Machine builders who supply turning and grinding cells for drive shafts need a floor-standing six-axis industrial robot arm with a double gripper. Today two people lift raw shafts out of crates and into the machines. One arm must serve several machines and a crate from one place. At each visit it takes out the finished shaft and puts in the raw one. The same arm is also sold without the gripper for other tools, so it needs a standard tool face.

The arm works three shifts among coolant spray and chips, at 5 to 45 °C. If the supply fails, it must hold its load. With the drives off, a fitter must be able to free one axis at a time. The wrist must be exchangeable on site without rewiring the arm. The control cabinet is supplied separately; its lines and the air arrive through a DN 150 floor duct behind the arm.

The maker machines, fabricates, paints and assembles in house. It buys from foundries, forges, heat treaters, plastics and rubber moulders, drive makers and electronics firms.

| Target or limit | Value |
|---|---|
| Payload at the tool flange | 100 kg |
| Reach, slewing axis to wrist centre | 3.0 m |
| Speed, three main axes | 90°/s |
| Speed, wrist: roll / bend / turn | 200 / 150 / 200°/s |
| Slewing | a whole turn, with a mechanical stop at both ends |
| Wrist bend | ±100° |
| Repeatability at the flange | ±0.5 mm |
| Swing behind the slewing axis, elbow straight above the shoulder | up to 850 mm |
| Mass with gripper | up to 2,200 kg |
| Shafts | two at once, 63 to 70 mm across, 14 kg each |
| Tool face | ISO 9409-1-125-6-M10 |
| Supply | 3 × 400 V, 7 kW mean over a cycle; air at 6 bar |
| Safety | ISO 10218-1 |
| Volume | 300 a year |

## Design

**1. What the load does at 3 m**

The hard case is 100 kg at full stretch. With the lower arm 70° forward, the wrist centre is 188 + 950 sin 70° + √(1920² + 225²) = 3,014 mm from the slewing axis. The flange is 200 mm further out. If one shoulder drive carried everything, the payload alone would ask 981 N × 3.03 m = 2,970 N m of it.

**2. Keep the elbow drive off the elbow**

- *Alternative: motor and reducer at the elbow.* They weigh about 95 kg and would add 95 × 9.81 × 0.95 × sin 70° = 830 N m at the shoulder, which would also carry the forearm's whole moment.
- *Chosen: a parallel rod.* Crank and forearm tail are both 385 mm long, and rod and lower arm both 950. The forearm's moment goes down the rod to a crank on the shoulder axis. The shoulder drive then feels the payload only as a weight at the elbow: 981 × 0.893 = 880 N m.

The price is travel. The arms must stay within 65° of square, where the rod's lever is still 385 cos 65° = 163 mm.

**3. Balance, or the motors only hold**

Reduced to the elbow, arm and payload weigh an estimated 500 kg: 500 × 9.81 × 0.95 × sin 70° = 4,380 N m, more than the shoulder drive's rated 4,200.

- *Alternative: a counterweight on the lower arm.* At 0.7 m it would need about 680 kg and take the robot to some 2,500 kg.
- *Chosen: two spring cylinders* from the elbow shafts to pins 280 mm above the shoulder. Each holds two nested springs, together 23.4 N/mm. At 70° they are compressed by 295 mm and the pair gives 13.8 kN, or 3,860 N m. The wire sees about 590 MPa; it is 1,600 MPa FDSiCr, a grade for static loads, and shot peening isn't in the model yet. Its fatigue life must be worked out before release.

The crank carries an iron counterweight of about 260 kg at 0.69 m, worth 1,760 N m when level. It lies opposite the forearm, so its moment rises and falls roughly with the forearm's. Its top falls away to both sides, which keeps the tail's swing to about 745 mm. It is cast as two slabs, because one would be too thick for our foundry's moulds.

**4. Six drives**

| Axis | Needs | Motor × ratio | Rated / peak |
|---|---|---|---|
| 1 slew | acceleration | 16 N m × 185 | 2,300 / 4,900 N m |
| 2 shoulder | 1,750 N m held* | 28 × 185 | 4,200 / 10,000 |
| 3 crank | 2,250 N m held* | 28 × 185 | 4,200 / 10,000 |
| 4 roll | 981 × 0.2 = 196 N m | 11 × 53.8 | 560 / 1,300 |
| 5 bend | 196 N m | 8 × 94.2 | 650 / 1,400 |
| 6 turn | load's offset | 3.6 × 81 | 230 / 600 |

*Estimates, to be tested.

The bought reducers are rated at 2,450 N m (axis 1), 4,400 (axes 2 and 3) and 245 (axis 6). Axis 5's bevel unit gives 240 × 53/18 = 707 N m.

For slewing, the payload is 100 × 3.21² = 1,030 kg m². Allowing one and a half times as much for the arm, the peak torque reaches 90°/s in about 0.8 s. The shoulder brakes hold 36 × 185 = 6,660 N m each.

**5. One shoulder axis for two drives**

Two identical reducers, flanges and motors face each other in the frame's cheeks. One turns the lower arm, the other the crank. The crank's hub runs in a 260 × 320 ball bearing in the lower arm's far leg. Its outer ring floats, so the reducers don't preload each other.

At rest the rod pulls (2,250 + 1,760)/0.163 = 25 kN, and about 72 kN at peak torque. Its weakest section is the bored eye: 72 kN over about 1,400 mm² is 51 MPa. That is only the mean; the eye's bending and the notch of its circlip groove are still to be added. The crank's head flares into its web with a radius of 60, and the frame's neck into its cheeks with 40, since both roots see every stroke.

**6. Standing and slewing**

Three feet on a radius of 480 can't rock. Both shoulder peaks and the springs tilt the base with about 24 kN m; one M30 stud then takes 24/0.72 = 33 kN. A crossed roller ring carries the tilt: 4 × 24/0.47 = 204 kN against 900 kN static. A selected shim keeps that load out of the slewing reducer.

A fixed stop would cost part of the turn, so the stop pin tips 15° each way. Where the frame's lug meets it, it stands 53 mm to the side. Half pin and half lug are 43, so a whole turn is reached.

**7. A forearm that is light at the far end**

An S355 tube runs to 880 mm, and an A356 extender covers the next 620, up to the wrist housing. In steel the extender's barrel would weigh about 13 kg more. The steel part is too long for our lathe, so two pieces are butt welded. About 2,600 N m on 253 cm³ gives the weld 10 MPa.

Axis 4's motor lies beside the tube and drives it through two spur stages, which leaves the centre free for cables. Eccentrics move the layshaft by 0.17 mm each way to set the mesh with the gearbox shut.

**8. A wrist that fits between machines**

A motor in line with axis 5 would add 190 mm to one side. Ours lies lengthwise behind the wrist and drives a bevel unit and three module 3 gears, 40 wide in mesh. At peak the teeth carry 1,400/0.0795 = 17.6 kN and the idler's bearing about 35 kN, against 116 kN static. The teeth's strength at root and flank has yet to be calculated. Two eccentrics set both meshes. At nominal centres their play is 0.06 mm together at the pitch line, or 0.15 mm at the flange.

**9. Two shafts at once**

Each shaft lies in two pneumatic grippers. Two 25 mm pistons at 6 bar push each jaw with 589 N. A spring keeps the grip if air fails. The jaws close on 61 to 72 mm.

**10. Cables through moving joints**

The harness rises through a 60 mm bore in axis 1, climbs inside the lower arm, crosses between the elbow's stub shafts and runs down the tube. Axis 6's two leads cross axis 5 as flat coils of 385 mm, which wind without twisting. Closed sleeve, glands and gaskets shield the motor leads and the measuring board from coolant. The brake board hangs in the base, which is open below; it needs a sealed box, not yet drawn.

**Making, at 300 a year**

- *Sand castings, 13 kinds:* ductile iron for the loaded links, cast iron for the weights, A356 for the extender, wrist housing, motor flanges and rear cover. They ask for 1.2 to 1.4° of draft, 3 mm of stock on most machined faces and 18 mm walls in base and frame.
- *Gears:* 16MnCr5, hobbed and case hardened; a supplier grinds the flanks, as we have no gear grinder.
- *Stub shafts and loaded pins:* turned from 42CrMo4; bearing seats are ground.
- *Sheet covers and brackets:* laser cut, some bent.
- *Bought:* motors, reducers, bearings, seals, valves, grippers and connectors.

**Assembly and service**

1. Screw the slewing ring to the base; lower the frame on with its reducer.
2. Lower the arm in with the crank inside it; push in both reducers from outside.
3. Fit rod, elbow housing, counterweight, then the closed spring cylinders.
4. Lay the harness while the forearm is open at its neck.
5. Fit the extender and the bench-built wrist. A service loop lets its four plugs be mated in front of the extender, so a wrist is exchanged the same way.
6. Fit the valves, hoses, gripper and last covers. On site, anchor the pads and lower the robot onto their studs.

**Check against the brief**

- Payload: drive torque suffices at the flange; structure and fatigue to be tested. Axis 6 holds 100 kg up to 0.23 m off its centre.
- Reach: met, 3,014 mm.
- Speed: met; 3,000 rpm gives 97°/s on the main axes and 335, 191 and 222 on the wrist.
- Whole turn with stops: met in travel, missed in strength, as the stop pin has no buffer. At full stretch it meets ½ × 2,575 × 1.57² = 3,170 J, over ten times what axis 3's buffer takes. An absorber between pin and lug would have only the spare 53 − 43 = 10 mm to work in, and so load the 40 mm pin with 317 kN. The lug meets it 118 mm above the base, where it bends for good at about 750 × 6,280/118 = 40,000 N. Before release the stop needs a stronger pin, with absorbers behind it that give way only past the whole turn. Their force and stroke, the pin's size and its seat in the base are still to be worked out.
- Bend: met at the bare flange, ±120°. With the gripper, its clearance to the hoses at ±100° is to be tested; near ±120° it passes the wrist only with its beam along axis 5.
- Repeatability: to be tested.
- Rear swing: met, about 745 mm.
- Mass: met, 1,950 kg.
- Shafts: met on diameter; grip in fast moves and without air to be tested.
- Tool face: met, with six M10 on 125 mm, an 80 mm recess and a 10 mm pin hole.
- Supply: 400 V and 6 bar met; mean power to be tested.
- Floor duct: met; lines of 27, 12 and 8 mm enter the DN 150 mouth behind the base.
- Coolant: not yet met, as the brake board lacks its sealed box; the rest is to be tested with the cabinet.
- Temperature: to be tested with the cabinet.
- Three shifts: not shown; the life of reducers, gears, bearings, springs and moving leads must be worked out from the buyer's cycle.
- ISO 10218-1: missed, as the stops of axes 1, 2 and 3 can't yet end a run at full load and speed; the rest is to be tested with the cabinet.
- Holding without power: met for the arm by the brakes; the grip is to be tested. Freeing an axis: met by six buttons. They need the cabinet's 24 V, which alone would fail with the mains. The cabinet's specification must therefore ask for a 24 V battery of 2 Ah on the buttons' own line; its supplier has yet to agree. A brake draws 1 A at most, so with that battery someone caught by the arm can still be freed when the mains fail. Once freed, axis 2 or 3 can sink under its load: the panel needs a warning to prop the arm first, and the model has none.
- Wrist exchange: met, by the four plugs.
- Volume: the processes suit 300 a year.

Weak spot: axis 3's single buffer on the frame takes 300 J, but the payload alone brings ½ × 100 × 2.13² × 1.57² = 560 J at full speed. Today only the controller's limits prevent that run, and that isn't enough: before release the stop must be made to take by itself the full energy of payload, forearm, counterweight and the motor's rotor, which spins 185 times as fast. That sum, the buffers' number and stroke, and their room and seat on the frame are still to be worked out. Axis 2's stops fall short too. Two buffers take 600 J at each end, but the 500 kg at the elbow bring about ½ × 500 × (0.95 × 1.57)² = 556 J, and the motor's rotor, about 6 kg and 108 mm across, some ½ × 0.0087 × 291² = 370 J more. The pairs on the lower arm, which end the fold, are no stronger, and there the payload and axis 3's rotor alone bring 560 + 370 = 930 J. Both need the same work before release. The model doesn't yet have the three changes that the stops need before release: it still has the 40 mm stop pin without absorbers, axis 3's 300 J buffer, and the 600 J pairs of axis 2 and the fold.

design.py (build123d, millimetres) builds the pieces and their assembly, and ends with product, the parts list, where each made piece names the folder of its shop programs. Its other words: bodies: what moves as one, the first standing still; joins: how the copies of a body hold; joints: a tree, each at 0 in the pose drawn; stops: copies that meet at the end of a range; loops: pins that close a linkage; couples: gears, screws, belts and cables; followers: pushed along until they touch; springs: their two ends; order: each copy with the way it comes from, and how far; show: about six seconds of the product at work; stands: false if it is held, hung or bolted down; mounted: what a wall, door or bench holds; pushed: stays until it is moved on; yearly: how many are made in a year; spec: the ratings, loads, sizes and flows of such a product; turn: leaves its place by turning; drives: what moves each axis; tools: tool points with their payload; unit: two parts of one bought reducer or screw; harnesses: wires and cables with their ends, holds and runs, cut to length; tolerances: datums, sizes and fits that matter, by piece. Part 1 of 5:

FILE: design.py
"""Six-axis industrial robot with parallel rod, counterweight and spring cylinders: 3.0 m reach, with a double gripper."""
from collections import namedtuple
from functools import cache, wraps
from math import acos, asin, atan2, cos, degrees, hypot, pi, radians, sin, tan

from build123d import *


X, Y, Z = Vector(1, 0, 0), Vector(0, 1, 0), Vector(0, 0, 1)
ORIGIN, MIDDLE = Vector(0, 0, 0), Plane.ZX


def along(point, way, turn=0):
    """The place at a point whose z axis points that way."""
    way = Vector(way).normalized()
    return Plane(Vector(point), Y if abs(way.X) > 0.999 else X - way * way.X, way).location * Rot(0, 0, turn)


def spot(place, *point):
    """A point of a place, in the frame that the place stands in."""
    return (place * Pos(Vector(*point))).position


def aim(place, way):
    """A direction of a place, likewise."""
    return (spot(place, way) - place.position).normalized()


def ring(centre, way, d, count, phase=0.5):
    """The points of a bolt circle."""
    return [spot(along(centre, way, 360 * (k + phase) / count), d / 2, 0, 0) for k in range(count)]


def corners(centre, way, length, width):
    """The points of a rectangular hole pattern."""
    return [spot(along(centre, way), i * length / 2, j * width / 2, 0) for i, j in ((1, 1), (-1, 1), (-1, -1), (1, -1))]


def border(centre, way, length, width):
    """The corners of a rectangle, with two more points along each side."""
    ends = corners(centre, way, length, width)
    return [a + (b - a) * k / 3 for a, b in zip(ends, ends[1:] + ends[:1]) for k in range(3)]


def shifted(points, by):
    return [Vector(p) + by for p in points]


def oblong(x0, x1, y0, y1, r):
    """A rectangle as four corner rounds (x, y, r)."""
    return [(x1 - r, y1 - r, r), (x0 + r, y1 - r, r), (x0 + r, y0 + r, r), (x1 - r, y0 + r, r)]


# ---- Axes and pose
PAD = 30
SHOULDER = Vector(-188, 0, PAD + 900)
LOWER_ARM, CRANK, ELBOW_RISE, FOREARM, HAND = 950, 385, 225, 1920, 200
BASE_TURN, LEAN, DIP, BEND, TURN = 37, 8.5, 55, 3, -3
FOLD = 65  # the controller keeps the two arms within this angle of square to each other

# ---- Shop practice
DRAFT, LOFT_DRAFT, STOCK, SAND_WALL, BLEND = 1.2, 1.4, 3, 18, 12
SHRUNK, TIGHT, SNUG, PLAY = 0.09, 0.05, 0.02, 0.04  # on the diameter: a shrink fit, a press fit, a bearing seat (k5, M7), a pilot
PITCH = {3: 0.5, 4: 0.7, 5: 0.8, 6: 1, 8: 1.25, 10: 1.5, 12: 1.75, 16: 2, 20: 2.5, 30: 3.5}
CLEAR = {3: 3.4, 4: 4.5, 5: 5.5, 6: 6.6, 8: 9, 10: 11, 12: 13.5, 16: 17.5, 20: 22, 30: 35}
HEAD = {3: 5.5, 4: 7, 5: 8.5, 6: 10, 8: 13, 10: 16, 12: 18, 16: 24, 20: 30}  # ISO 4762
TOOLING_HOLE = 9  # castings are screwed to the machine table through these
SHEET, TAPPED_SHEET, BEND_RADIUS = 3, 4, {3: 3, 6: 10}
GASKET, GASKET_SET = 1.5, 1.2  # as cut, and as squeezed
THIN_NUT = {8: (13, 4), 10: (16, 5)}  # ISO 4035: across flats, height
WASHERS = {6: (6.4, 12, 1.6), 10: (10.5, 20, 2)}  # ISO 7089, 300 HV
SPOT_FACE = 26
FINE_BACKLASH = 0.015  # of each gear that drives a wrist axis directly; eccentrics take up the rest at assembly
MARK = 4  # the width of a calibration groove or dot

# ---- Base: x forward, z from the floor
BASE_PLAN = [(0, 0, 410), (-497, 300, 30), (-497, -300, 30)]
BASE_BOX = oblong(-538, -280, -110, 110, 30)
BASE_BOTTOM, BASE_TOP, BASE_SEAT, BASE_BOSS = 40, 285, 345, 572
WELL, DECK_UNDER, DECK = 464, 250, 280
FEET, FOOT_D, FOOT_TOP, FOOT_STUD = ring((0, 0, PAD), Z, 960, 3, 0), 150, 135, 200
PAD_SIZE, PAD_SHIFT, ANCHORS = (320, 260), 50, [(x, y) for x in (-125, 125) for y in (-45, 145)]
SLEEVE_D, SLEEVE_LENGTH, PAD_TOOLING = 45, 20, ring(Z * PAD, Z, 90, 4)
SLOPE = Vector(-cos(radians(33)), 0, sin(radians(33)))
SLOPE_MID = Vector(-463, 0, 192)
SOCKET_PLATE, AIR_PLATE = (along(SLOPE_MID + Y * y, SLOPE) for y in (212, -212))
PLATE_SIZE, PLATE_SCREWS, PLATE_WINDOW = (190, 180), (168, 158), (140, 132)
SOCKETS, SOCKET_CUT, SOCKET_SCREWS = [(0, 34), (0, -34)], (86, 36), (103, 32)  # size 16 B bulkhead housings
AIR_INLET = (-50, 0)
PANEL, PANEL_SIZE, PANEL_SCREWS, PANEL_WINDOW = Vector(-410, 0, BASE_TOP + 1), (176, 170), (156, 150), (132, 126)
BRAKE_BOARD, BRAKE_POSTS, BUTTONS = (116, 110), (104, 98), [(x, y) for y in (-28, 0, 28) for x in (22, -6)]
BUTTON_THREAD, BUTTON_NUT = 16, (18, 3)
STANDOFFS, BOARD, BASE_CLAMP = {"Standoff": 10, "Long standoff": 20}, 1.6, Vector(-325, 0, 130)
SKIRT_VENTS, SKIRT_VENT = [X.rotate(Axis.Z, angle) for angle in (-67, -74)], (14, 30)  # their directions; width, height
BAND_HEIGHT, BAND_Z, BAND_SPAN, BAND_SCREWS = 28, 330, 118, 15
POST, POST_D, POST_HEIGHT, POST_SCREWS, ZERO_ARM = Vector(-305, 185, BASE_TOP - 1), 54, 78, [(15, 0), (-15, 0)], 12
AT_POST = along(POST, Z, degrees(atan2(POST.Y, POST.X)))
LIFTING_HOLES = [Vector(x, y, BASE_TOP) for x, y in ((-318, 254), (-318, -254), (290, 170), (290, -170))]

# ---- Axis 1
FRAME_UNDER, FLANGE_D, FLANGE_TOP, NECK_D = 400, 610, 440, 456
SLEW_RING = (360, 470, 580, 50)  # bore, raceway, outside, height
OUTER_BOLTS, INNER_BOLTS = (524, 24), (414, 16)
RING_PILOT, RING_PLAY, REGISTER, SLEW_SHIM = 490, 0.08, 4, 1  # each ring is centred on a register that is ground with the reducer's seat
SLEW_SEAT = FRAME_UNDER - REGISTER - SLEW_SHIM
SLEW_CASE, SLEW_SPIGOT, SLEW_OUTPUT, SLEW_CASE_BOLTS, SLEW_OUTPUT_BOLTS = 350, 290, 250, (322, 16), (200, 12)
SLEW_MOTOR_AT, FRAME_FLOOR, TUB_FLOOR = Vector(-122, 0, 458), 461, 566
PIPE_D, PIPE_BORE, PIPE_FLANGE, PIPE_BOLTS = 70, 60, 104, (88, 4)
STOP_PIVOT, STOP_D, STOP_TAIL, STOP_LENGTH, STOP_LEAN = Vector(0, 345, 205), 40, 25, 252, 15  # the pin tips over, so that both ends of a whole turn are reached
STOP_BOSS, STOP_GAP, STOP_DOWEL, STOP_DOWEL_AT = oblong(-62, 62, 290, 398, 10), 21, (16, 100), STOP_PIVOT - Y * 41
FRAME_LUG, FRAME_LUG_END = oblong(-22, 22, 403, 434, 5), 359

# ---- Frame: the arm points to -x; outlines are rounds (x, z, r)
CHEEK = [(SHOULDER.X, SHOULDER.Z, 234), (-222, 587, 45), (72, 612, 70), (108, 742, 34), (70, 816, -35)]
CHEEK_OUT, CHEEK_IN, REDUCER_SEAT = 360, 232, 335
CHEEK_ROOM = [(-315, 755, 20), (-212, 592, 24), (68, 618, 50), (96, 732, 20), (-25, 778, 20)]
TUB, TUB_HALF, TUB_RIM = [(-296, 730, 62), (-290, 594, 62), (-100, 612, 62), (-100, 730, 62)], 275, 735
NECK_ROOT, NECK_TOP, NECK_ROOT_SIDE = 40, 549, oblong(-300, 100, 490, 600, 5)  # the neck flares into cheeks and tub with this radius, and stops short of the counterweight
TUB_EDGE, TUB_POCKET = 45, [(-314, TUB_FLOOR + 16, 16), (-263, TUB_FLOOR + 8, 8), (-324, 684, 8)]  # the pocket cores out each side of the tub in front of its cheek
ANCHOR_RISE, ANCHOR_FACE = 280, 285
ANCHOR_LUG = [(SHOULDER.X + 28, 1238, 14), (SHOULDER.X - 28, 1238, 14), (SHOULDER.X - 95, 1080, 20), (SHOULDER.X + 95, 1080, 20)]
ZERO_PIN, SHOULDER_ZERO = 8, Vector(45, 0, 250)  # a pin passes the lug into the lower arm when that stands upright
GLAND_Z, GLAND_SPACING, GLAND_PLATE, GLAND_SCREWS, GLAND_WINDOW = 655, 32, (116, 72), (98, 54), (76, 38)
GLANDS = {"Cable gland": (10, 14), "Signal gland": (4, 8)}  # for motor and resolver lead: the diameters that each seals on
HATCH, HATCH_SIZE, HATCH_SCREWS, HATCH_WINDOW = Vector(0, CHEEK_OUT, 660), (204, 164), (184, 144), (160, 122)
MEASURING_BOARD, MEASURING_POSTS, HOLDER_HOLES = (140, 104), (128, 92), ([(-27.2, 45), (19.2, 33)], 2.6)  # the last for the cell's holder
POCKET_WALL, CHEEK_WINDOW_END = -110, {1: 40, -1: -160}  # the board's pocket is walled off from the tub and from the motor leads
ENTRY, ENTRY_SIZE, ENTRY_HOLES = Vector(15, CHEEK_IN, 632), (120, 58, 17), [(-31.5, 5.5), (-10.5, 11.5), (10.5, 11.5), (31.5, 11.5)]  # on a 16 B cut-out; each grommet's x and bore
BRACKET_WIDTH, BRACKET_FOOT, BRACKET_HEAD, BRACKET_SHEET, BRACKET_SCREWS = 50, 44, 16, 6, [(31, -14), (31, 14)]
BRACKET_REACH = 58
SLEW_BRACKET, SLEW_BRACKET_HEIGHT = Pos(0, BRACKET_REACH, FRAME_FLOOR) * Rot(0, 0, 90), 240
ARM_BRACKET, ARM_BRACKET_HEIGHT = Pos(-228, -125, TUB_FLOOR) * Rot(0, 0, 180), 210
SCALE_AT, SCALE_SIZE = Vector(0, -301, 420), (92, 20)
FRAME_BUFFERS = [Vector(SHOULDER.X + x, side * y, TUB_RIM) for x, y in ((-138, 188), (138, 200)) for side in (-1, 1)]  # axis 2, forward and back
BUFFER_SHELF, WEIGHT_BUFFER = oblong(-84, -16, 700, TUB_RIM, 6), Vector(238, 118, 456)  # the last for axis 3
FRAME_TOOLING, TUB_DRAINS = [(SHOULDER.X + x, GLAND_Z) for x in (-47, 47)], [Vector(-262, y, TUB_FLOOR) for y in (-195, 195)]
NECK_DRAINS, DRAIN_MOUTH, DRAIN_FALL, DRAIN = (0, 135), Vector(FLANGE_D / 2 + 1, 0, 422), 9, (12, 122)  # from the neck's trough out through the flange's rim; d, length
GUTTER, CHEEK_DRAINS = (100, 10, 4.5), [Vector(SHOULDER.X, y, 545) for y in (-296, 296)]  # the gutter drains the pipe's seal and the motor's seat

# ---- Axes 2 and 3: reducers and flanges have z outward from their seats
REDUCER_D, REDUCER_FLANGE, REDUCER_SPIGOT, REDUCER_BORE, OUTPUT_D, OUTPUT_PILOT = 400, 25, 340, 282, 280, 150
CASE_BOLTS, OUTPUT_BOLTS, FLANGE_BOLTS = (374, 16), (220, 12), (316, 8)
MOTOR_FLANGE_D, MOTOR_FLANGE_RIM, MOTOR_BOSS_D, MOTOR_FLANGE, MOTOR_FLANGE_WEB = 350, 25, 262, 40, 14

# ---- Lower arm: z along it, x to the rear; rows are (z, front, rear, half width, corner)
ARM_ROWS = [(0, -176, 165, 218, 40), (190, -180, 116, 214, 42), (380, -156, 76, 200, 44), (570, -131, 72, 178, 42), (760, -104, 70, 157, 36), (950, -70, 66, 148, 30)]
ARM_ROOM = [(170, -150, 60, 130, 28), (290, -152, 70, 160, 28), (410, -138, 60, 180, 30), (530, -122, 57, 168, 30), (650, -105, 55, 140, 28), (770, -86, 50, 104, 24), (890, -55, 40, 60, 20)]
HUB_R, HUB_FACE, FORK_GAP, EAR_R, EAR_FACE, EAR_GAP = 195, 225, 168, 78, 155, 97
ELBOW_PIN, ELBOW_ZERO = 6, Z * 65  # a pin passes the near ear into the elbow housing when the arms are square
NIPPLE_WAY, NIPPLE_Y, NIPPLE_SEAT = Z.rotate(Axis.Y, 60), 114, 76  # a grease nipple for each elbow bearing
NIPPLES = [Vector(0, y, LOWER_ARM) + NIPPLE_WAY * NIPPLE_SEAT for y in (-NIPPLE_Y, NIPPLE_Y)]
LOWER_SLOT = [(-260, -220, 10), (260, -220, 10), (260, 370, 10), (70, 350, 30), (-260, 130, 10)]
UPPER_SLOT = [(-180, 1060, 10), (-180, 820, 10), (-70, 780, -30), (30, 660, 30), (180, 640, 10), (180, 1060, 10)]
ARM_TOOLING = [(20, 450), (-100, 450), (-60, 740), (20, 590)]
ARM_CLAMPS = [(Vector(-40, -105, 400), 91), (Vector(-55, 0, 670), 163)]
STOP_LUGS = [oblong(-202, -150, 67, 125, 12), oblong(120, 202, 67, 125, 12)]
ARM_BUFFERS = [Vector(x, y, z) for x, z in ((80, 408), (74, 600)) for y in (-68, 68)]  # for the crank and for the tail of the forearm

# ---- Crank and counterweight: x square to the weight's seat
SEAT_SLANT, WEIGHT_SEAT = 55, 356
CRANK_PIN = Vector(CRANK * cos(radians(SEAT_SLANT)), 0, CRANK * sin(radians(SEAT_SLANT)))
CRANK_WEB = [(0, 0, 142), (343, 325, 18), (343, 590, 18), (110, 380, -60)]
CRANK_HEAD = [(345.5, 325, 16), (345.5, 590, 16), (CRANK_PIN.X, CRANK_PIN.Z, 51)]
CRANK_SLOT = [(CRANK_PIN.X, CRANK_PIN.Z, 58), (342, 660, 10), (100, 660, 10), (100, 230, 10)]
CRANK_PARTING, CRANK_WEB_HALF, LUG_FACE, LUG_GAP, PIN_BORE, PIN_HEAD = 136, 22, 90, 42, 45, 70
CRANK_POCKET, CRANK_TOOLING = [(322, 345, 14), (322, 490, 14), (CRANK_PIN.X, CRANK_PIN.Z, 41)], [(160, 60), (50, 175), (245, 215)]
CRANK_ROOT, CRANK_ROOT_SIDE = (48, 60), [(0, 0, 138), (345.5, 325, 15), (CRANK_PIN.X, CRANK_PIN.Z, 50)]  # the head's nose flares into the web (from r, with radius), except where the buffer meets it
WEIGHT_JOINT, WEIGHT_BACK, WEIGHT_SUNK = 421, 488, 22  # two slabs with a milled joint, as one would be too thick for this foundry's moulds
WEIGHT_ROWS = [(353, 300, 832, 350), (378, 308, 826, 348), (WEIGHT_JOINT, 338, 796, 346), (450, 358, 772, 345), (WEIGHT_BACK, 385, 680, 338)]  # x, bottom, top, half width
WEIGHT_BOLTS, SEAT_RELIEF = corners((WEIGHT_SEAT, 0, 460), X, 152, 100), 62
WEIGHT_DOWELS, WEIGHT_DOWEL = ring((WEIGHT_SEAT, 0, 460), X, 152, 2, 0), (16, 40)  # the weight hangs on these while it is screwed on
WEIGHT_TIES, WEIGHT_TOOLING = [Vector(WEIGHT_JOINT, y, 540) for y in (-280, 280)], [Vector(WEIGHT_BACK, y, 540) for y in (-200, 200)]
ROD_EYE, ROD_HALF = 48, 30
PIVOT_GROOVE, PIVOT_SHOULDER = (75, 2.65), 42  # DIN 472 72 x 2.5
THRUST_D, THRUST_FLANGE, THRUST_SPIGOT, THRUST_PLAY = 84, 10, 10, 0.6
ROD_TOOLING = [Vector(0, ROD_HALF, z) for z in (70, LOWER_ARM - 70)]
ROD_ROWS = [(0, -27, 27, 24, 10), (475, -34, 34, 27, 14), (950, -27, 27, 24, 10)]

# ---- Spring cylinders: z from the upper eye toward the rod
CYLINDER_Y, CYLINDER_D, CYLINDER_WALL, CYLINDER_TOP, CYLINDER_END, LID = 315, 194, 5, 58, 612, 10
CYLINDER_EAR, EAR_THICK, EAR_LIP = [(0, 0, 50), (88, 54, 4), (-88, 54, 4)], 40, 4.5
PISTON_ROD, PISTON_ROD_BORE, PISTON_ROD_LENGTH, PISTON_SEAT, ROD_END_GAP = 45, 28, 542, 40, 44
PISTON_D, PISTON, GUIDE_D, GUIDE_LENGTH, GUIDE_SEAT, BUSH_LENGTH, GUIDE_RING = 180, 16, 22, 480, 21, 36, 55
SPRINGS, SPRING_FREE = {"outer": (175, 15, 9), "inner": (132, 12, 12)}, 565  # outside, wire, active coils
SPRING_WIRE = "54SiCr6, oil tempered, EN 10270-2 FDSiCr, 1600 MPa"

# ---- Elbow housing: x along the forearm from the elbow axis, z up from the tube's axis
ELBOW_AXIS, TAIL_PIN = Vector(0, 0, -ELBOW_RISE), Vector(-CRANK, 0, -ELBOW_RISE)
NOSE, GEAR_FLOOR, GEAR_FACE, GEAR_COVER = 110, -212, -286, 20
BARREL = [(0, -230), (136, -230), (136, -196), (124, -178), (121, -20), (124, 70), (129, 88), (129, NOSE + STOCK), (0, NOSE + STOCK)]  # r, x
KEEL = [(62, -60, 30), (-250, -60, 20), (-300, -150, -30), (-CRANK, -ELBOW_RISE, 48), (-290, -290, -50), (-120, -280, -50), (0, -ELBOW_RISE, 62), (70, -135, 24)]
HAUNCH, HAUNCH_HALF = [(-70, -60, 32), (-230, -60, 32), (-230, -150, 32), (-130, -142, 32)], 119
SIDE_PAD, SIDE_PAD_HALF = oblong(-14, 96, -70, 62, 12), 136
KEEL_SLOT = [(140, -150, 10), (-180, -150, 10), (-215, -190, -24), (-290, -200, -14), (-335, -120, 10), (-470, -120, 10), (-470, -320, 10), (140, -320, 10)]
ROLL_MODULES, ROLL_TEETH, IDLE_ANGLE, MOTOR_ANGLE = (2.5, 1.25), (108, 17, 144, 17), 205, 130
ROLL_IDLE = spot(along((GEAR_FLOOR, 0, 0), X, IDLE_ANGLE), ROLL_MODULES[0] * sum(ROLL_TEETH[:2]) / 2, 0, 0)
ROLL_MOTOR_AT = spot(along((GEAR_FLOOR + 26, ROLL_IDLE.Y, ROLL_IDLE.Z), X, MOTOR_ANGLE), ROLL_MODULES[1] * sum(ROLL_TEETH[2:]) / 2, 0, 0)
PINION_HUB, PINION_PIN, PINION_AT = 35, 30, 6
LAY_BUSH, LAY_THROW, THROW_ANGLE = 60, 0.5, IDLE_ANGLE - 90  # two eccentric bushes swing the layshaft into the roll gear
LAY_FLOOR, LAY_HEX, HEX_PLAY, LAY_BORE = 4, 10, 0.15, 13  # a hexagon bar through the layshaft turns the two as one
LAY_FLANGE, LAY_SCREWS, LAY_SWING, LAY_GLAND = (96, 6), (80, 4), 20, (65.4, 1.5)  # 20 degrees each way are 0.17 of centre distance
LAY_RACE, LAY_SHOULDER, LAY_ROLLERS, LAY_RIBS = 31.5, 35, 9, 44  # bearing RNU 205: d under the rollers, the shoulder that guides them, their length, the ring's bore
LAY_SEAT = spot(along(ROLL_IDLE, X, THROW_ANGLE), -LAY_THROW, 0, 0)
LEAD_HOLE, LEAD_HOLE_D = Vector(-152, -HAUNCH_HALF, -138), 40  # for the leads of axis 4
GEAR_CASE = [(0, 0, 158), (ROLL_MOTOR_AT.Y, ROLL_MOTOR_AT.Z, 78), (-190, -118, 61), (0, -170, 40), (102, -136, 50)]  # y, z, r
MOTOR_PAD = oblong(GEAR_FLOOR - 10, ROLL_MOTOR_AT.X + 9, -300, 86, 8)
COVER_PLAN = [*GEAR_CASE[:2], (-190, -114, 60), (112, -134, 40)]
COVER_BOLTS = [Vector(GEAR_FACE, y, z) for y, z in ((0, 149), (105, 106), (149, 0), (135, -110), (40, -160), (-62, -160), (-218, -148), (-256, -60), (-258, 45), (-170, 88), (-92, 118))]
COVER_DOWELS = [Vector(GEAR_FACE, y, z) for y, z in ((125, -145), (-266, -10))]
TUNNEL, TUNNEL_D = Vector(GEAR_FACE, 90, -145), 32
HOOD_FACE, HOOD_END, HOOD_WALL = GEAR_FACE - GEAR_COVER, -470, 5
HOOD_RIM, HOOD_TIP = [(0, 0, 150), (-110, -134, 40), (110, -134, 40)], [(0, -100, 70), (-56, -122, 30), (56, -122, 30)]
HOOD_CROWN = [(16, -4), (7, 1), (2, 7), (0, 15)]  # back from the tip, and inside its outline
HOOD_BOLTS = [Vector(HOOD_FACE, y, z) for y, z in ((62, 116), (-62, 116), (126, -60), (-126, -136))]
HOOD_WINDOW = [(-346, -98, 3), (-346, -152, 3), (-316, -152, 3)]
HOOD_CLAMP, KEEL_CLAMP = Vector(-392, 45, -72), Vector(-92, 0, -162)
CASE_TOOLING = [Vector(GEAR_FACE - 9, y, z) for y, z in ((-240, -112), (-142, 100), (-200, -161))]
LOAD_HOLES = [(80, 50), (80, -58), (-2, 50), (-2, -58)]
FLANK_HOLES, BARREL_HOLE = [Vector(-166, HAUNCH_HALF, -83), *[Vector(x, LUG_FACE + STOCK, -204) for x in (-166, -340)]], Vector(-166, 103, 69)
DIMPLE, DIMPLE_D = Vector(-120, HAUNCH_HALF, -116), 30
SHAFT_THREAD, SHAFT_PILOT, PILOT_DEPTH, ELBOW_BEARING_Y, ELBOW_RING = (36, 3), 45, 20, 118, 15

# ---- Forearm
TUBE_D, TUBE_BORE, TUBE_START, TUBE_END, FRONT_BEARING = 190, 150, -263, 590, 68
TUBE_NECK, EXTENDER_START, EXTENDER, EXTENDER_D = 176, 880, 620, 168
WELD_BEVEL, TUBE_TAPER = [(155, 0), (TUBE_NECK, 7)], [(TUBE_NECK, 14), (TUBE_D, 34)]  # d, and how far from the joint; tube and neck together are too long for the lathe
JOINT_D, JOINT_FLANGE, JOINT_PILOT, JOINT_BOLTS = 212, 22, 164, (192, 12)
JOINT_NECK = 170  # these screws are tightened to 50 N m, for the cast flange
EXTENDER_END = [(JOINT_PILOT - 0.15, 5), (JOINT_D, JOINT_FLANGE)]
VALVE_SPAN, VALVE_SIDE, VALVE_TOP, VALVE_LOW, VALVE_FAR, SPACER = (384, 824), 101, 104, -48, -70, 22
VALVE_SCREWS = [Vector(x, VALVE_SIDE - SPACER, z) for x in (398, 556, 690) for z in (-35, 35)]
VALVES_AT, VALVE_FEET, BOX_AT, BOX_FEET = Vector(490, 10, VALVE_TOP + SHEET), (170, 100), Vector(722, 10, VALVE_TOP + SHEET), (170, 100)
ROLL_SCALE_AT, ROLL_SCALE_SIZE = Vector(136, 91, 0), (50, 40)
TUBE_CLAMP, USER_HOLE, SEAL_RING = 625, 765, 22
ROLL_SEAT, SLEEVE_SEAT, ROLL_KEY_AT = 168, 152, Vector(79, 0, 35)
SLEEVE_TRACK = 28  # hardened, from the cable sleeve's free end
HOSE_D, HOSE_OFF, HOSE_CLAMPS = 26, 106, [(975, -20, -8), (1128, -18, 14), (1280, 22, 26)]  # x, angle round the tube, rise of the hose
LOOP_D, LOOP_CLAMPS = 17, [(975, 180, 0), (1290, 160, 0)]

# ---- Wrist: x along the forearm from its centre; rows are (x, far side, near side, far corner, near corner)
WRIST_BACK, WRIST_HALF, WRIST_SIDE, WRIST_FLOOR, WRIST_GAP, FORK_ROOT = -420, 104, 150, 100, 77, -75
WRIST_WALL, PARTITION = 10, 42  # the partition closes the bevel gearbox's room against the dry one of the leads
WRIST_ROWS = [(-405, -98, 98, 85, 85), (-362, -100, 100, 34, 34), *[(x, -WRIST_SIDE - STOCK, near, 5, r) for x, near, r in ((-322, 100, 34), (-180, 100, 34), (-100, WRIST_SIDE + STOCK, 5), (0, WRIST_SIDE + STOCK, 5))]]
BEND_MODULE, BEND_TEETH, BEND_WIDTH, BEND_GEAR_Y, BEND_SHAFT = 3, (53, 41, 18), 40, 104, 25
# The idler stands IDLER_RISE degrees off the line of the gears, on two eccentrics whose throws are square to each other. The pin swings it into both meshes,
# the sleeve shifts it from one to the other: together they take up 0.1 either way in each centre distance
IDLER_RISE, IDLER_THROW, SLEEVE_THROW = 6, 1.5, 0.5
IDLER_AT = (X * -BEND_MODULE * sum(BEND_TEETH[:2]) / 2).rotate(Axis.Y, IDLER_RISE)
PINION_FALL = degrees(asin(2 * IDLER_AT.Z / BEND_MODULE / sum(BEND_TEETH[1:])))
BEVEL_AT = IDLER_AT + Vector(-BEND_MODULE * sum(BEND_TEETH[1:]) / 2, -80, 0).rotate(Axis.Y, -PINION_FALL)
IDLER_SUNK, IDLER_BOSS, IDLER_SLEEVE, SLEEVE_COLLAR, SLEEVE_HEX = 5, 68, (48, 58), (56, 3), 12
IDLER_SEAT = IDLER_AT + Vector(IDLER_THROW, IDLER_SUNK - WRIST_FLOOR, -SLEEVE_THROW)
IDLER_SHANK, IDLER_COLLAR, IDLER_GROOVE, IDLER_GRIP = (40, 52), (50, 5.5), (37.5, 1.85), 58  # the groove: DIN 471 40 x 1.75
BEVEL_D, BEVEL_FLANGE, BEVEL_EAR, BEVEL_BOLTS, BEND_MOTOR_AT = 100, 108, 22, (121, 4), Vector(-310, 0, 0)
GEAR_ROOM, CABLE_ROOM, MOTOR_WINDOW = [(0, 0, 86), (-220, 0, 82)], [(0, 0, 85), (-55, 42, 30), (-55, -42, 30)], oblong(-338, -204, -42, 42, 14)
GEAR_LID_SIDE = [(75, 55), (29, 88), *[(x, 92) for x in range(-25, -226, -50)], (-275, 78), (-309, 30)]
GEAR_LID, GEAR_LID_SCREWS = [(0, 0, 99), (-300, 79, 20), (-300, -79, 20)], [(93, 0), *[(x, s * z) for x, z in GEAR_LID_SIDE for s in (1, -1)]]
CABLE_LID, CABLE_LID_SCREWS = [(0, 0, 99), (-62, 59, 40), (-62, -59, 40)], [(93, 0), (-94, 0), (20, 91), (20, -91), (-76, 80), (-76, -80)]
MOTOR_LID, MOTOR_LID_SCREWS, MOTOR_LID_SEAT = oblong(-360, -184, -63, 63, 10), [(x, z) for x in (-348, -272, -196) for z in (-54, 54)], WRIST_FLOOR - 1.5
LEAD_COILS, COIL_START, COIL_END = [(117, 1), (135, -1)], (80, 142), (28, -270)  # the two leads of axis 6: each one's y and hand; radius and angle at its clamp and on the drum
DRUM_D, DRUM_WALL, DRUM_HEIGHT, DRUM_GAP, DRUM_FLANGE, DRUM_SCREWS = 50, 4, 45, 80, (84, 3), (70, 2, 0.5)
HOSE_POST, LOOP_POST = Vector(-280, 30, 196), Vector(-372, -179, 30)
HOSE_POST_HEIGHT, LOOP_POST_HEIGHT, WRIST_TOP = 92.7, 81, Z.rotate(Axis.X, -LOFT_DRAFT)
POST_BOSS = (24, 24)  # d, depth: closes the hose post's thread against the grease room
TILT_D, TILT_BACK, TILT_FRONT, TILT_SIDE, TILT_SEAT, TRUNNION_BOLTS, WRIST_BEARING_Y = 148, -80, 150, 75, 70, (58, 8), 82
TRUNNION_FACE, TRUNNION_BORE, WRIST_SHIM, GEAR_SUNK, GEAR_DOWEL, DOWEL_DEPTH = 102, 34, 0.5, 42, (12, 50), 18
TURN_SPIGOT, TURN_DEPTH, TURN_OUTPUT, TURN_CASE_BOLTS, TURN_OUTPUT_BOLTS = 118, 55, 172, (134, 12), (56, 6)
TOOL_D, TOOL_BOLTS, TOOL_RECESS, TOOL_PIN = 160, (125, 6), 80, 10  # ISO 9409-1-125-6-M10

# ---- Gripper: x from the wrist centre
UNION_END, UNION_FLAT, STAY_HOLES = 255, 93, [(141, 8), (141, -8), (214, 0)]
STAY_SEATS = [Vector(x, UNION_FLAT - SPACER, z) for x, z in STAY_HOLES[:2]]
STAY = [(*STAY_HOLES[2], 10), (150, 26, 8), (*STAY_HOLES[0], 9), (*STAY_HOLES[1], 9), (150, -26, 8)]
BEAM, BEAM_THICK, BEAM_END, BEAM_SCREWS = [(172, 28, 6), (0, 0, 74), (-172, 28, 6), (-172, -28, 6), (0, 0, 74), (172, -28, 6)], 45, 178, [(278, -19), (278, 19)]
STATION, STATION_THICK = [(234, -96, 8), (276, -150, 6), (374, -40, 6), (344, 0, -7), (374, 40, 6), (276, 150, 6), (234, 96, 8)], 12
STATION_HOLES = ([(258, -97), (258, 97)], 14)
GRIPPER_AT, GRIPPER_ANGLE, GRIPPER_SIZE, GRIPPER_SCREWS, JAW_STROKE = (331, 96), 40, (140, 64, 50), [(-50, -15), (50, -15)], 10
BEAM_DOWELS, GRIPPER_DOWELS = [(263, -22), (292, 22)], [(-32, -15), (32, -15)]
JAW, JAW_THICK, JAW_SCREWS = [(24, 3, 2), (70, 3, 2), (69, 68, 3), (38, 69, 2), (46, 46, -6), (24, 22, 2)], 20, [(35, 12), (58, 12)]

# ---- Earth screws, fill and drain plugs
BASE_EARTH, FRAME_EARTH, EARTH_LUG, LOCK_WASHER = Vector(-190, 60, DECK_UNDER - 1), Vector(62, -48, FRAME_FLOOR + 8), 1, 0.7
ARM_EARTH = Vector(-40, 5 - FORK_GAP, 140)
FRAME_PLUGS, FLANGE_PLUGS = [Vector(50, y, FRAME_FLOOR) for y in (87, -87)], ring(Z * MOTOR_FLANGE, Z, 228, 2)
COVER_PLUGS, WRIST_PLUG = [Vector(HOOD_FACE, -200, -110), Vector(HOOD_FACE, -168, 12)], Vector(-150, -118, 0)
WRIST_TOOLING = [(50, 50), (50, -50), (-376, -20)]  # plugged after machining

# ---- Bought units
Motor = namedtuple("Motor", "square length corner flange spigot circle screw shaft reach sockets out")
MOTORS = {  # z along the shaft from the flange
    "Slew": Motor(150, 300, 30, 14, 130, 165, 10, 28, 42, [(-45, 25, -318), (-45, -25, -318)], X),
    "Arm": Motor(192, 235, 36, 16, 180, 215, 12, 32, 50, [(-60, 113, -180), (60, 113, -180)], Z),
    "Roll": Motor(115, 215, 20, 11, 110, 130, 8, 24, 50, [(-20, 74, -170), (20, 74, -170)], Z),
    "Bend": Motor(115, 190, 20, 11, 110, 130, 8, 19, 40, [(0, 25, -200), (0, -25, -200)], -Z),
    "Turn": Motor(90, 158, 15, 8, 80, 100, 6, 14, 28, [], Z),
}
BEARINGS = {  # bore, outside, width
    "Crank": (260, 320, 28), "Pivot": (35, 72, 28), "Elbow": (60, 110, 23.75), "Tube front": (180, 225, 22),
    "Tube rear": (170, 215, 22), "Layshaft": (25, 52, 15), "Idler": (40, 68, 38), "Wrist": (80, 110, 16),
}
SEALS = {"Pipe": (70, 90, 10), "Elbow inner": (60, 80, 8), "Elbow outer": (80, 110, 10), "Tube": (190, 225, 16), "Sleeve": (100, 120, 12)}  # DIN 3760
MAIN_RATIO, BEVEL_RATIO, TURN_RATIO = 185, 32, 81
MOTOR_DATA = {"Slew": (16, 3.2, 20, 17), "Arm": (28, 4.7, 36, 26), "Roll": (11, 1.9, 14, 9.5), "Bend": (8, 1.8, 10, 8), "Turn": (3.6, 1.0, 4.5, 4.2)}  # N m at standstill, kW, brake N m, kg
TORQUE_CONSTANT = 1.55  # N m/A; 281 V at 3000 rpm
MOTOR_AMPS = [round(MOTOR_DATA[kind][0] / TORQUE_CONSTANT, 1) for kind in ("Slew", "Arm", "Arm", "Roll", "Bend", "Turn")]  # axes 1 to 6, at their rated torque
BRAKE_AMPS = (0.8, 1, 1, 0.7, 0.6, 0.5)

# ---- Where the links stand
AT_BASE = Rot(0, 0, BASE_TURN)
AT_ARM = Pos(SHOULDER) * Rot(0, LEAN, 0)
AT_CRANK = Pos(SHOULDER) * Rot(0, SEAT_SLANT - DIP, 0)
ELBOW, ANCHOR = spot(AT_ARM, 0, 0, LOWER_ARM), SHOULDER + Z * ANCHOR_RISE
AT_ROD = Pos(spot(AT_CRANK, CRANK_PIN)) * Rot(0, LEAN, 0)
AT_FORE = Pos(ELBOW) * Rot(0, 0, 180) * Rot(0, DIP, 0) * Pos(0, 0, ELBOW_RISE)
AT_WRIST = AT_FORE * Pos(FOREARM, 0, 0)
AT_TILT = AT_WRIST * Rot(0, BEND, 0)
AT_HAND = AT_TILT * Rot(TURN, 0, 0)
EYE_TO_EYE = (ANCHOR - ELBOW).length
PISTON_AT = EYE_TO_EYE - ROD_END_GAP - PISTON_ROD_LENGTH
SPRING_SEAT = CYLINDER_END - LID - 8
SPRING_FITTED = SPRING_SEAT - PISTON_AT - PISTON


# ==== Features. Each cuts the piece that is being built, and is listed in FEATURES for the machines.
FEATURES, _building = {}, []
UP = (Align.CENTER, Align.CENTER, Align.MIN)


def piece(maker):
    """Builds a piece once, and keeps the list of its machined features."""
    @cache
    @wraps(maker)
    def made():
        _building.append(FEATURES.setdefault(maker.__name__, []))
        part = maker()
        _building.pop()
        return part
    return made


def note(kind, **sizes):
    if _building:
        _building[-1].append({"kind": kind, **sizes})


def spun(profile):
    """A solid of revolution about z from points (r, z)."""
    return Solid.revolve(Face(Wire.make_polygon([(r, 0, z) for r, z in profile])), 360, Axis.Z)


def bar(point, way, d, length):
    return Solid.make_cylinder(d / 2, length, Plane(along(point, way)))


def block(x0, x1, y0, y1, z0, z1, r=0):
    box = Solid.make_box(x1 - x0, y1 - y0, z1 - z0, Plane((x0, y0, z0)))
    return box.fillet(r, box.edges()) if r else box


def sink(points, way, profile):
    with Locations(*[along(p, way) for p in points]):
        add(spun(profile), mode=Mode.SUBTRACT)


def tip(d, angle=140):
    """The length of a drill's point; drills over 25 are flat."""
    return d / 2 / tan(radians(angle / 2)) * (d <= 25)


def drill(points, way, d, depth, jig=False):
    sink(points, way, [(0, 0), (d / 2, 0), (d / 2, -depth), (0, -depth - tip(d, 118 if jig else 140))])
    note("drill", points=points, way=way, d=d, depth=depth, jig=jig)


def counterbore(points, way, d, depth):
    sink(points, way, [(0, 0), (d / 2, 0), (d / 2, -depth), (0, -depth)])
    note("counterbore", points=points, way=way, d=d, depth=depth)


def spot_face(point, way):
    """A flat seat in a cast skin, at the point."""
    face_round(point, way, SPOT_FACE, stock=6)


def screw_holes(points, way, size, depth, sunk=0):
    drill(points, way, CLEAR[size], depth + 1)
    if sunk:
        counterbore(points, way, HEAD[size] + 2, sunk)


def tap(points, way, size, depth, pitch=None, drilled=None, jig=False):
    pitch = pitch or PITCH[size]
    core, drilled = round(size - pitch + 0.01, 1), drilled or depth + 3 * pitch
    sink(points, way, [(0, 0), (size / 2, 0), (size / 2, -depth), (core / 2, -depth), (core / 2, -drilled), (0, -drilled - tip(core))])
    note("tap", points=points, way=way, d=core, depth=drilled, size=size, pitch=pitch, length=depth, jig=jig)


def ream(points, way, d, depth, jig=False):
    core = round(d - 0.2, 1)
    end = -depth - 1 - tip(core)
    sink(points, way, [(0, 0), (d / 2, 0), *([(d / 2, end)] if jig else [(d / 2, -depth), (core / 2, -depth), (core / 2, -depth - 1)]), (0, end)])
    note("ream", points=points, way=way, d=core, depth=depth + 1, size=d, length=depth, jig=jig)


def bore(point, way, d, depth, cored=0, lead=1):
    """A round seat with a lead-in; without one, a plain recess. cored: the hole that is there before."""
    mouth = [(d / 2 + lead, 0), (d / 2, -lead)] if lead else [(d / 2, 0)]
    sink([point], way, [(0, 0), *mouth, (d / 2, -depth), (0, -depth)])
    note("bore", points=[point], way=way, d=d, depth=depth, cored=cored, lead=lead)


def groove(point, way, d, width):
    """A circlip's groove in a bore, from the point toward the mouth."""
    sink([point], way, [(0, width), (d / 2, width), (d / 2, 0), (0, 0)])
    note("groove", points=[point], way=way, d=d, width=width)


def face_round(point, way, d, cored=0, stock=STOCK + 1):
    """A round machined face, at the point."""
    sink([point], way, [(0, stock), (d / 2, stock), (d / 2, 0), (0, 0)])
    note("face", points=[Vector(point) + way * stock], way=way, d=d, depth=stock, cored=cored, lead=0)


def spigot(point, way, d, depth, outer, lead=1):
    """A round register, left standing by cutting away what lies outside it."""
    sink([point], way, [(d / 2 - lead, 0), (outer / 2, 0), (outer / 2, -depth), (d / 2, -depth), (d / 2, -lead)])
    note("spigot", points=[point], way=way, d=d, depth=depth, outer=outer, lead=lead)


def flat(point, way, run, length, width, stock=STOCK + 1):
    """A machined flat, open at both ends of its run."""
    with Locations(Plane(Vector(point), run, way).location):
        Box(length, width, stock, align=UP, mode=Mode.SUBTRACT)
    note("flat", points=[Vector(point) + way * stock], way=way, run=run, length=length, width=width, depth=stock)


def keyseat(point, way, run, length, width, depth):
    with BuildSketch(Plane(Vector(point), run, way)) as seat:
        SlotOverall(length, width)
    extrude(seat.sketch, -depth, mode=Mode.SUBTRACT)
    note("keyseat", points=[point], way=way, run=run, length=length, width=width, depth=depth)


def arc_slots(points, swing, width, depth):
    """Slots about z, from z = 0 up, that let a piece turn so many degrees each way under its screws."""
    with BuildSketch() as slots:
        for p in points:
            SlotArc(Edge.make_three_point_arc(p.rotate(Axis.Z, -swing), p, p.rotate(Axis.Z, swing)), width)
    extrude(slots.sketch, depth, Z, mode=Mode.SUBTRACT)
    note("slots", points=points, way=-Z, swing=swing, width=width, depth=depth)


def hexagon(flats, z0, z1):
    with BuildSketch(Plane.XY.offset(z0)) as shape:
        RegularPolygon(flats / 2, 6, major_radius=False)
    return Solid.extrude(shape.sketch.face(), Z * (z1 - z0))


def hex_hole(point, flats):
    """Drilled and broached from the point down through z = 0."""
    drill([point], Z, flats, point.Z + 0.5)
    add(Pos(point.X, point.Y) * hexagon(flats, 0, point.Z), mode=Mode.SUBTRACT)
    note("hexagon", centre=Vector(point.X, point.Y), flats=flats, length=point.Z)


def keyway(width, reach, length):
    add(block(0, reach, -width / 2, width / 2, 0, length), mode=Mode.SUBTRACT)
    note("keyway", width=width, reach=reach, length=length)


def stepped(steps, edge, side):
    """Points (r, z) along steps (d, length), with every outer corner broken. side: 1 outside, -1 in a bore."""
    points, z = [], 0
    for k, (d, length) in enumerate(steps):
        before, after = (side * (d - steps[j][0]) / 2 if 0 <= j < len(steps) else edge for j in (k - 1, k + 1))
        first, last = (min(edge, rise) * (rise > 0 and d > 0) for rise in (before, after))
        points += [(d / 2 - side * first, z), (d / 2, z + first), (d / 2, z + length - last), (d / 2 - side * last, z + length)]
        z += length
    return [p for k, p in enumerate(points) if k == 0 or hypot(p[0] - points[k - 1][0], p[1] - points[k - 1][1]) > 1e-6]


def turned(outside, inside=0, edge=0.5):
    """A turned body from z = 0 up: steps (d, length) outside, and a bore or steps inside."""
    inside = inside if isinstance(inside, list) else [(inside, sum(length for _, length in outside))]
    with BuildSketch(Plane.XZ) as section:
        Polygon(*stepped(outside, edge, 1), *stepped(inside, edge, -1)[::-1], align=None)
    revolve(section.sketch, Axis.Z)
    note("turned", outside=outside, inside=inside, edge=edge)


def bevel(z, out, profile):
    """The end of a turned body at z, that faces up (1) or down, cut back to points (d, how far from the end)."""
    points = [(d / 2, z - out * back) for d, back in profile]
    r, last_z = points[-1]
    sink([ORIGIN], Z, [*points, (r + 1, last_z), (r + 1, z)])
    note("bevel", out=out, profile=profile)


def thread(size, pitch, start, end):
    """An outside thread on a turned body, from its free end."""
    note("thread", size=size, pitch=pitch, start=start, end=end)


def teeth(module, count, z0, z1, backlash=0.05):  # the hardened flanks go out to be ground, as the shop has no gear grinder; its hob is set to their finished size
    """Involute teeth of 20 degrees, one of them on +x."""
    pitch_r = module * count / 2
    base, root, top = pitch_r * cos(radians(20)), pitch_r - 1.25 * module, pitch_r + 1.1 * module
    involute = lambda r: tan(acos(base / r)) - acos(base / r)
    half = lambda r: (pi * module / 2 + backlash) / (2 * pitch_r) - involute(pitch_r) + involute(max(r, base))
    low = max(base, root)
    radii = [low + (top - low) * (k / 5) ** 1.5 for k in range(6)]
    at = lambda r, angle: Vector(r * cos(angle), r * sin(angle), z0)
    edges = []
    for k in range(count):
        gap, following = (2 * k + 1) * pi / count, (2 * k + 3) * pi / count
        for side in (-1, 1):
            edges.append(Edge.make_spline([at(r, gap + side * half(r)) for r in radii]))
            if low > root:
                edges.append(Edge.make_line(*(at(r, gap + side * half(low)) for r in (root, low))))
        edges.append(Edge.make_line(at(root, gap - half(low)), at(root, gap + half(low))))
        edges.append(Edge.make_line(at(top, gap + half(top)), at(top, following - half(top))))
    outside = Face(Wire.make_circle(top + module, Plane.XY.offset(z0)), [Wire.combine(edges)[0]])
    extrude(outside, z1 - z0, Z, mode=Mode.SUBTRACT)
    note("teeth", module=module, count=count, start=z0, end=z1, backlash=backlash)


def outline(rounds, inset=0):
    """The face inside a belt laid anticlockwise round circles (x, y, r); a negative r is a hollow corner."""
    rounds = [(Vector(x, y), r - inset) for x, y, r in rounds]
    normals = [(b - a).normalized().rotate(Axis.Z, -degrees(acos((ra - rb) / (b - a).length))) for (a, ra), (b, rb) in zip(rounds, rounds[1:] + rounds[:1])]
    edges = []
    for k, (centre, r) in enumerate(rounds):
        come, go, (ahead, ahead_r) = normals[k - 1], normals[k], rounds[(k + 1) % len(rounds)]
        sweep = degrees(atan2(come.cross(go).Z, come.dot(go))) % (360 if r > 0 else -360)
        edges.append(Edge.make_three_point_arc(centre + come * r, centre + come.rotate(Axis.Z, sweep / 2) * r, centre + go * r))
        edges.append(Edge.make_line(centre + go * r, ahead + go * ahead_r))
    return Face(Wire(edges))


def centred(size, r):
    return oblong(-size[0] / 2, size[0] / 2, -size[1] / 2, size[1] / 2, r)


def prism(rounds, plane, start, end, inset=0):
    return Solid.extrude(plane.offset(start) * outline(rounds, inset), plane.z_dir * (end - start))


def drawn(rounds, plane, height, edge=0, inset=0):
    """A cast body that rises from the parting plane with draft (or falls, if height is negative); edge rounds its far rim."""
    way = plane.z_dir * (1 if height > 0 else -1)
    with BuildPart() as body:
        add(prism(rounds, plane, 0, height, inset))
        draft([f for f in body.faces() if abs(f.normal_at().dot(way)) < 0.5], Plane(plane.origin, z_dir=way), DRAFT)
        if edge:
            fillet(body.faces().sort_by(Axis(plane.origin, way))[-1].edges(), edge)
    return body.part


def drawn_both(rounds, half, edge=0, plane=Plane.XZ):
    return drawn(rounds, plane, half, edge) + drawn(rounds, plane, -half, edge)


def flare(r, radius, sunk):
    """The rounded root of a boss of radius r that rises from z = 0, sunk so far into what it stands on."""
    with BuildPart() as root:
        with BuildSketch(Plane.XZ):
            Polygon((0, -sunk), (r + radius, -sunk), (r + radius, radius), (0, radius), align=None)
            with Locations((r + radius, radius)):
                Circle(radius, mode=Mode.SUBTRACT)
        revolve(axis=Axis.Z)
    return root.part


def cast_section(plane, low, high, far, near, far_r, near_r):
    """A rounded section from low to high along x, that narrows with draft from the parting at y = 0 to its two sides."""
    lean = tan(radians(LOFT_DRAFT))
    with BuildSketch(plane) as section:
        Polygon((high, 0), (high - near * lean, near), (low + near * lean, near), (low, 0), (low - far * lean, far), (high + far * lean, far), align=None)
        fillet(section.vertices().group_by(Axis.Y)[-1], near_r)
        fillet(section.vertices().group_by(Axis.Y)[0], far_r)
    return section.sketch.face()


def limb(rows):
    """A flowing body along z through rows (z, front, rear, half width, corner)."""
    with BuildPart() as body:
        loft([cast_section(Plane.XY.offset(z), front, rear, -half, half, r, r) for z, front, rear, half, r in rows])
    return body.part


def milled(rounds, thickness):
    """A body milled all round from a block, from z = 0 up."""
    extrude(outline(rounds), thickness, Z)
    note("profile", points=[Z * thickness], way=Z, rounds=rounds, depth=thickness)

def plate(rounds, thickness, holes=(), windows=()):
    """A flat cut piece. holes: (points, d); windows: outlines."""
    with BuildPart() as cut:
        with BuildSketch():
            add(outline(rounds))
            for points, d in holes:
                with Locations(*[tuple(p)[:2] for p in points]):
                    Circle(d / 2, mode=Mode.SUBTRACT)
            for window in windows:
                add(outline(window), mode=Mode.SUBTRACT)
        extrude(amount=thickness)
    note("plate", rounds=rounds, thickness=thickness, holes=holes, windows=windows)
    return cut.part


def on_side(points, y):
    return [Vector(x, y, z) for x, z in points]


def on_top(points, z):
    return [Vector(x, y, z) for x, y in points]


# ==== Base
@cache
def base_skin():
    bottom = Plane.XY.offset(BASE_BOTTOM)
    with BuildPart() as skin:
        add(drawn(BASE_PLAN, bottom, BASE_TOP - BASE_BOTTOM, 14))
        split(bisect_by=Plane(SLOPE_MID, z_dir=SLOPE), keep=Keep.BOTTOM)
        add(drawn(BASE_BOX, bottom, BASE_TOP - BASE_BOTTOM, 8))
        add(spun([(0, BASE_TOP - 5), (300, BASE_TOP - 5), (291, BASE_TOP + 6), (289, BASE_SEAT + REGISTER + STOCK), (0, BASE_SEAT + REGISTER + STOCK)]))
        fillet(skin.edges(Select.NEW), BLEND)
        foot = [(FEET[0].X - 12, 0, FOOT_D / 2), (350, 82, 20), (350, -82, 20)]
        with PolarLocations(0, len(FEET)):
            add(drawn(foot, bottom, FOOT_TOP + 2 - BASE_BOTTOM, 8))
        fillet(skin.edges(Select.NEW), BLEND)
        with Locations(*FEET):
            add(spun([(0, -STOCK), (55, -STOCK), (58, BASE_BOTTOM - PAD), (0, BASE_BOTTOM - PAD)]))
        add(drawn(centred(PANEL_SIZE, 6), Plane(PANEL - Z * STOCK), 2 * STOCK, inset=-2))
    return skin.part


@cache
def base_room():
    floor, ceiling = Plane.XY.offset(BASE_BOTTOM - 1), BASE_TOP - SAND_WALL
    with BuildPart() as room:
        add(drawn(BASE_PLAN, floor, ceiling - BASE_BOTTOM, 6, SAND_WALL))
        split(bisect_by=Plane(SLOPE_MID - SLOPE * SAND_WALL, z_dir=SLOPE), keep=Keep.BOTTOM)
        add(drawn(BASE_BOX, floor, ceiling - BASE_BOTTOM, 6, SAND_WALL))
        add(spun([(0, DECK_UNDER - STOCK), (245, DECK_UNDER - STOCK), (268, ceiling + 3), (0, ceiling + 3)]), mode=Mode.SUBTRACT)
        with PolarLocations(0, len(FEET)):  # each foot is hollow, with a rib up to the deck
            add(prism([(370, 52, 12), (370, -52, 12), (470, -48, 8), (FEET[0].X, 0, -38), (470, 48, 8)], floor, 0, FOOT_TOP - BASE_BOTTOM - 24))
            add(prism([(450, 50, 5), (450, 280, 5), (232, 280, 5), (232, 235, 5), (365, 50, 5)], Plane.XZ, -10, 10), mode=Mode.SUBTRACT)
        add(drawn(STOP_BOSS, Plane.XY.offset(ceiling), STOP_PIVOT.Z - STOP_TAIL - ceiling), mode=Mode.SUBTRACT)
        tips = [STOP_PIVOT + (Z * 110).rotate(Axis.Y, lean) for lean in (STOP_LEAN, -STOP_LEAN)]
        for pocket in ([(p.X, p.Z, STOP_D / 2 + PLAY) for p in (STOP_PIVOT, *tips)], oblong(-32, 32, 160, STOP_PIVOT.Z + 14, 8)):
            add(prism(pocket, Plane.XZ.offset(-STOP_PIVOT.Y), -STOP_GAP, STOP_GAP))
        add([bar(foot - Z * 5, Z, 29, FOOT_TOP - PAD + 10) for foot in FEET])
        for place in (SOCKET_PLATE, AIR_PLATE):
            add(prism(centred(PLATE_WINDOW, 12), Plane(place), -SAND_WALL - 4, 2))
        add(prism(centred(PANEL_WINDOW, 8), Plane(PANEL), -SAND_WALL - 4, 2))
        add(spun([(0, DECK + STOCK), (WELL / 2 - 8, DECK + STOCK), (WELL / 2, DECK + 11), (WELL / 2, BASE_SEAT + REGISTER + 5), (0, BASE_SEAT + REGISTER + 5)]))
    return room.part


@piece
def make_base():
    with BuildPart() as base:
        add(base_skin())
        add(base_room(), mode=Mode.SUBTRACT)
        drill(LIFTING_HOLES, Z, 22, 24, jig=True)
        face_round(Z * (BASE_SEAT + REGISTER), Z, 600, WELL)
        spigot(Z * (BASE_SEAT + REGISTER), Z, RING_PILOT - RING_PLAY, REGISTER, 590, 0.5)
        spigot(Z * BASE_SEAT, Z, BASE_BOSS, BAND_HEIGHT + 3, 590)
        tap(ring(Z * BASE_SEAT, Z, *OUTER_BOLTS), Z, 12, 26)
        bore(Z * (DECK + STOCK), Z, SLEW_OUTPUT, STOCK, lead=0.5)
        bore(POST + Z, Z, POST_D + 4, 1, lead=0)
        tap([spot(AT_POST, p) for p in POST_SCREWS], Z, 8, 22)
        flat(PANEL, Z, Y, PANEL_SIZE[1] + 8, PANEL_SIZE[0] + 8)
        tap(border(PANEL, Z, *PANEL_SCREWS), Z, 6, 12)
        for foot in FEET:
            face_round(foot + Z * (FOOT_TOP - PAD), Z, 60, stock=STOCK)
            face_round(foot, -Z, 120)
            drill([foot], -Z, CLEAR[30], FOOT_TOP - PAD + 3, jig=True)
        for foot in FEET[1:]:
            bore(foot, -Z, SLEEVE_D, SLEEVE_LENGTH + 0.5)
        for way in SKIRT_VENTS:
            keyseat(way * (BASE_PLAN[0][2] - SAND_WALL / 2) + Z * BASE_BOTTOM, -Z, way, 3 * SAND_WALL, *SKIRT_VENT)
        face_round(Z * DECK_UNDER, -Z, 240)
        bore(Z * DECK_UNDER, -Z, PIPE_D, DECK - DECK_UNDER + STOCK + 1)
        screw_holes(ring(Z * DECK_UNDER, -Z, *SLEW_OUTPUT_BOLTS), -Z, 16, DECK - DECK_UNDER + STOCK)
        tap(ring(Z * DECK_UNDER, -Z, *PIPE_BOLTS), -Z, 6, 14)
        tap([Vector(BASE_CLAMP.X, 0, BASE_TOP - SAND_WALL - 1)], -Z, 10, 13, drilled=15)
        face_round(BASE_EARTH, -Z, 44, stock=2)
        tap([BASE_EARTH], -Z, 6, 14)
        access = [p.rotate(Axis.Z, -BASE_TURN) for p in ring(Z * (DECK + STOCK), Z, *INNER_BOLTS)]
        drill(access, Z, 24, 40, jig=True)  # the frame's screws are driven through these
        for place in (SOCKET_PLATE, AIR_PLATE):
            tap(corners(place.position, SLOPE, *PLATE_SCREWS), SLOPE, 6, 11, jig=True)
        for p in ring(Z * BAND_Z, Z, BASE_BOSS, BAND_SCREWS, 0):
            tap([p], (p - Z * BAND_Z).normalized(), 8, 12, jig=True)
        ream([STOP_DOWEL_AT + Y * (STOP_DOWEL[1] + 3)], Y, STOP_DOWEL[0] - 2 * SNUG, 120, jig=True)
    return base.part


@piece
def make_floor_pad():
    with BuildPart() as pad:
        add(plate([(x, y + PAD_SHIFT, r) for x, y, r in centred(PAD_SIZE, 6)], PAD))
        drill(PAD_TOOLING, Z, TOOLING_HOLE, PAD + 1, jig=True)
        counterbore(on_top(ANCHORS, PAD), Z, HEAD[16] + 2, 17)  # for sunk screws into the floor's anchors
        drill(on_top(ANCHORS, PAD), Z, CLEAR[16], PAD + 1, jig=True)
        tap([Z * PAD], Z, 30, PAD + 8, jig=True)
    return pad.part


@piece
def make_guide_sleeve():
    """It centres a foot on the plain shank of its stud."""
    with BuildPart() as sleeve:
        turned([(SLEEVE_D - PLAY, SLEEVE_LENGTH)], 30.2, 1)
    return sleeve.part


@piece
def make_socket_plate():
    cuts = [[(x + u, y + v, r) for u, v, r in centred(SOCKET_CUT, 3)] for x, y in SOCKETS]
    with BuildPart() as cover:
        add(plate(centred(PLATE_SIZE, 8), TAPPED_SHEET, [(corners(ORIGIN, Z, *PLATE_SCREWS), 7)], cuts))
        tap([p for at in on_top(SOCKETS, TAPPED_SHEET) for p in corners(at, Z, *SOCKET_SCREWS)], Z, 4, TAPPED_SHEET + 2, jig=True)
    return cover.part


@piece
def make_air_plate():
    return plate(centred(PLATE_SIZE, 8), SHEET, [(corners(ORIGIN, Z, *PLATE_SCREWS), 7), ([AIR_INLET], 16.5)])


@piece
def make_brake_panel():
    return plate(centred(PANEL_SIZE, 6), SHEET, [(border(ORIGIN, Z, *PANEL_SCREWS), 7), (corners(ORIGIN, Z, *BRAKE_POSTS), CLEAR[3]), (BUTTONS, BUTTON_THREAD + 0.3)])


@piece
def make_panel_gasket():
    return plate(centred(PANEL_SIZE, 6), GASKET, [(border(ORIGIN, Z, *PANEL_SCREWS), 7)], [centred(PANEL_WINDOW, 8)])


@piece
def make_brake_board():
    return plate(centred(BRAKE_BOARD, 3), BOARD, [(corners(ORIGIN, Z, *BRAKE_POSTS), 3.2)])


@piece
def make_cam_band():
    """A third of the band for the cams of a position switch, an option that isn't fitted."""
    with BuildPart() as band:
        with BuildSketch(Plane.XZ.rotated((0, 0, -BAND_SPAN / 2))):
            with Locations((BASE_BOSS / 2 + SHEET / 2, 0)):
                Rectangle(SHEET, BAND_HEIGHT)
        revolve(axis=Axis.Z, revolution_arc=BAND_SPAN)
        with PolarLocations(0, BAND_SCREWS):
            add(bar(X * (BASE_BOSS / 2 - 5), X, 10, 15), mode=Mode.SUBTRACT)
    return band.part


@piece
def make_stop_pin():
    with BuildPart() as pin:
        turned([(STOP_D, STOP_LENGTH)], edge=1)
        drill([Vector(0, STOP_D / 2, STOP_TAIL)], Y, STOP_DOWEL[0] + 0.2, STOP_D + 1, jig=True)
    return pin.part


@piece
def make_zero_post():
    with BuildPart() as post:
        turned([(POST_D, POST_HEIGHT)], edge=1)
        drill(on_top(POST_SCREWS, POST_HEIGHT), Z, CLEAR[8], POST_HEIGHT + 1, jig=True)
    return post.part


@piece
def make_zero_arm():
    """A square that stands on its nose meets the middle tick of the frame's scale at axis 1's calibration mark."""
    return plate([(-44, 0, 4), (-10, -20, 8), (96, -14, 8), (96, 14, 8), (-10, 20, 8)], ZERO_ARM, [(POST_SCREWS, CLEAR[8])])


@piece
def make_slew_shim():
    """Its thickness is chosen at assembly, so that the slewing bearing and not the reducer carries the frame."""
    return plate(centred((SLEW_CASE,) * 2, SLEW_CASE / 2 - 2), SLEW_SHIM, [(ring(ORIGIN, Z, *SLEW_CASE_BOLTS), CLEAR[12]), ([ORIGIN], SLEW_SPIGOT + 1)])


@piece
def make_centre_pipe():
    with BuildPart() as pipe:
        turned([(PIPE_FLANGE, 8), (PIPE_D - PLAY, FRAME_FLOOR + 3 - DECK_UNDER)], PIPE_BORE, 1.5)
        screw_holes(ring(ORIGIN, -Z, *PIPE_BOLTS), -Z, 6, 8)
    return pipe.part


# ==== Frame
def neck(inset):
    """The round neck, which slopes away at the rear to clear the counterweight."""
    slope = Pos(-200, 0, 0) * spun([(0, 400), (540 - inset * 1.6, 400), (312 - inset * 1.6, 575), (0, 575)])
    return bar(Z * (FRAME_FLOOR if inset else FLANGE_TOP - 10), Z, NECK_D - 2 * inset, 135).rotate(Axis.Z, 180) & slope
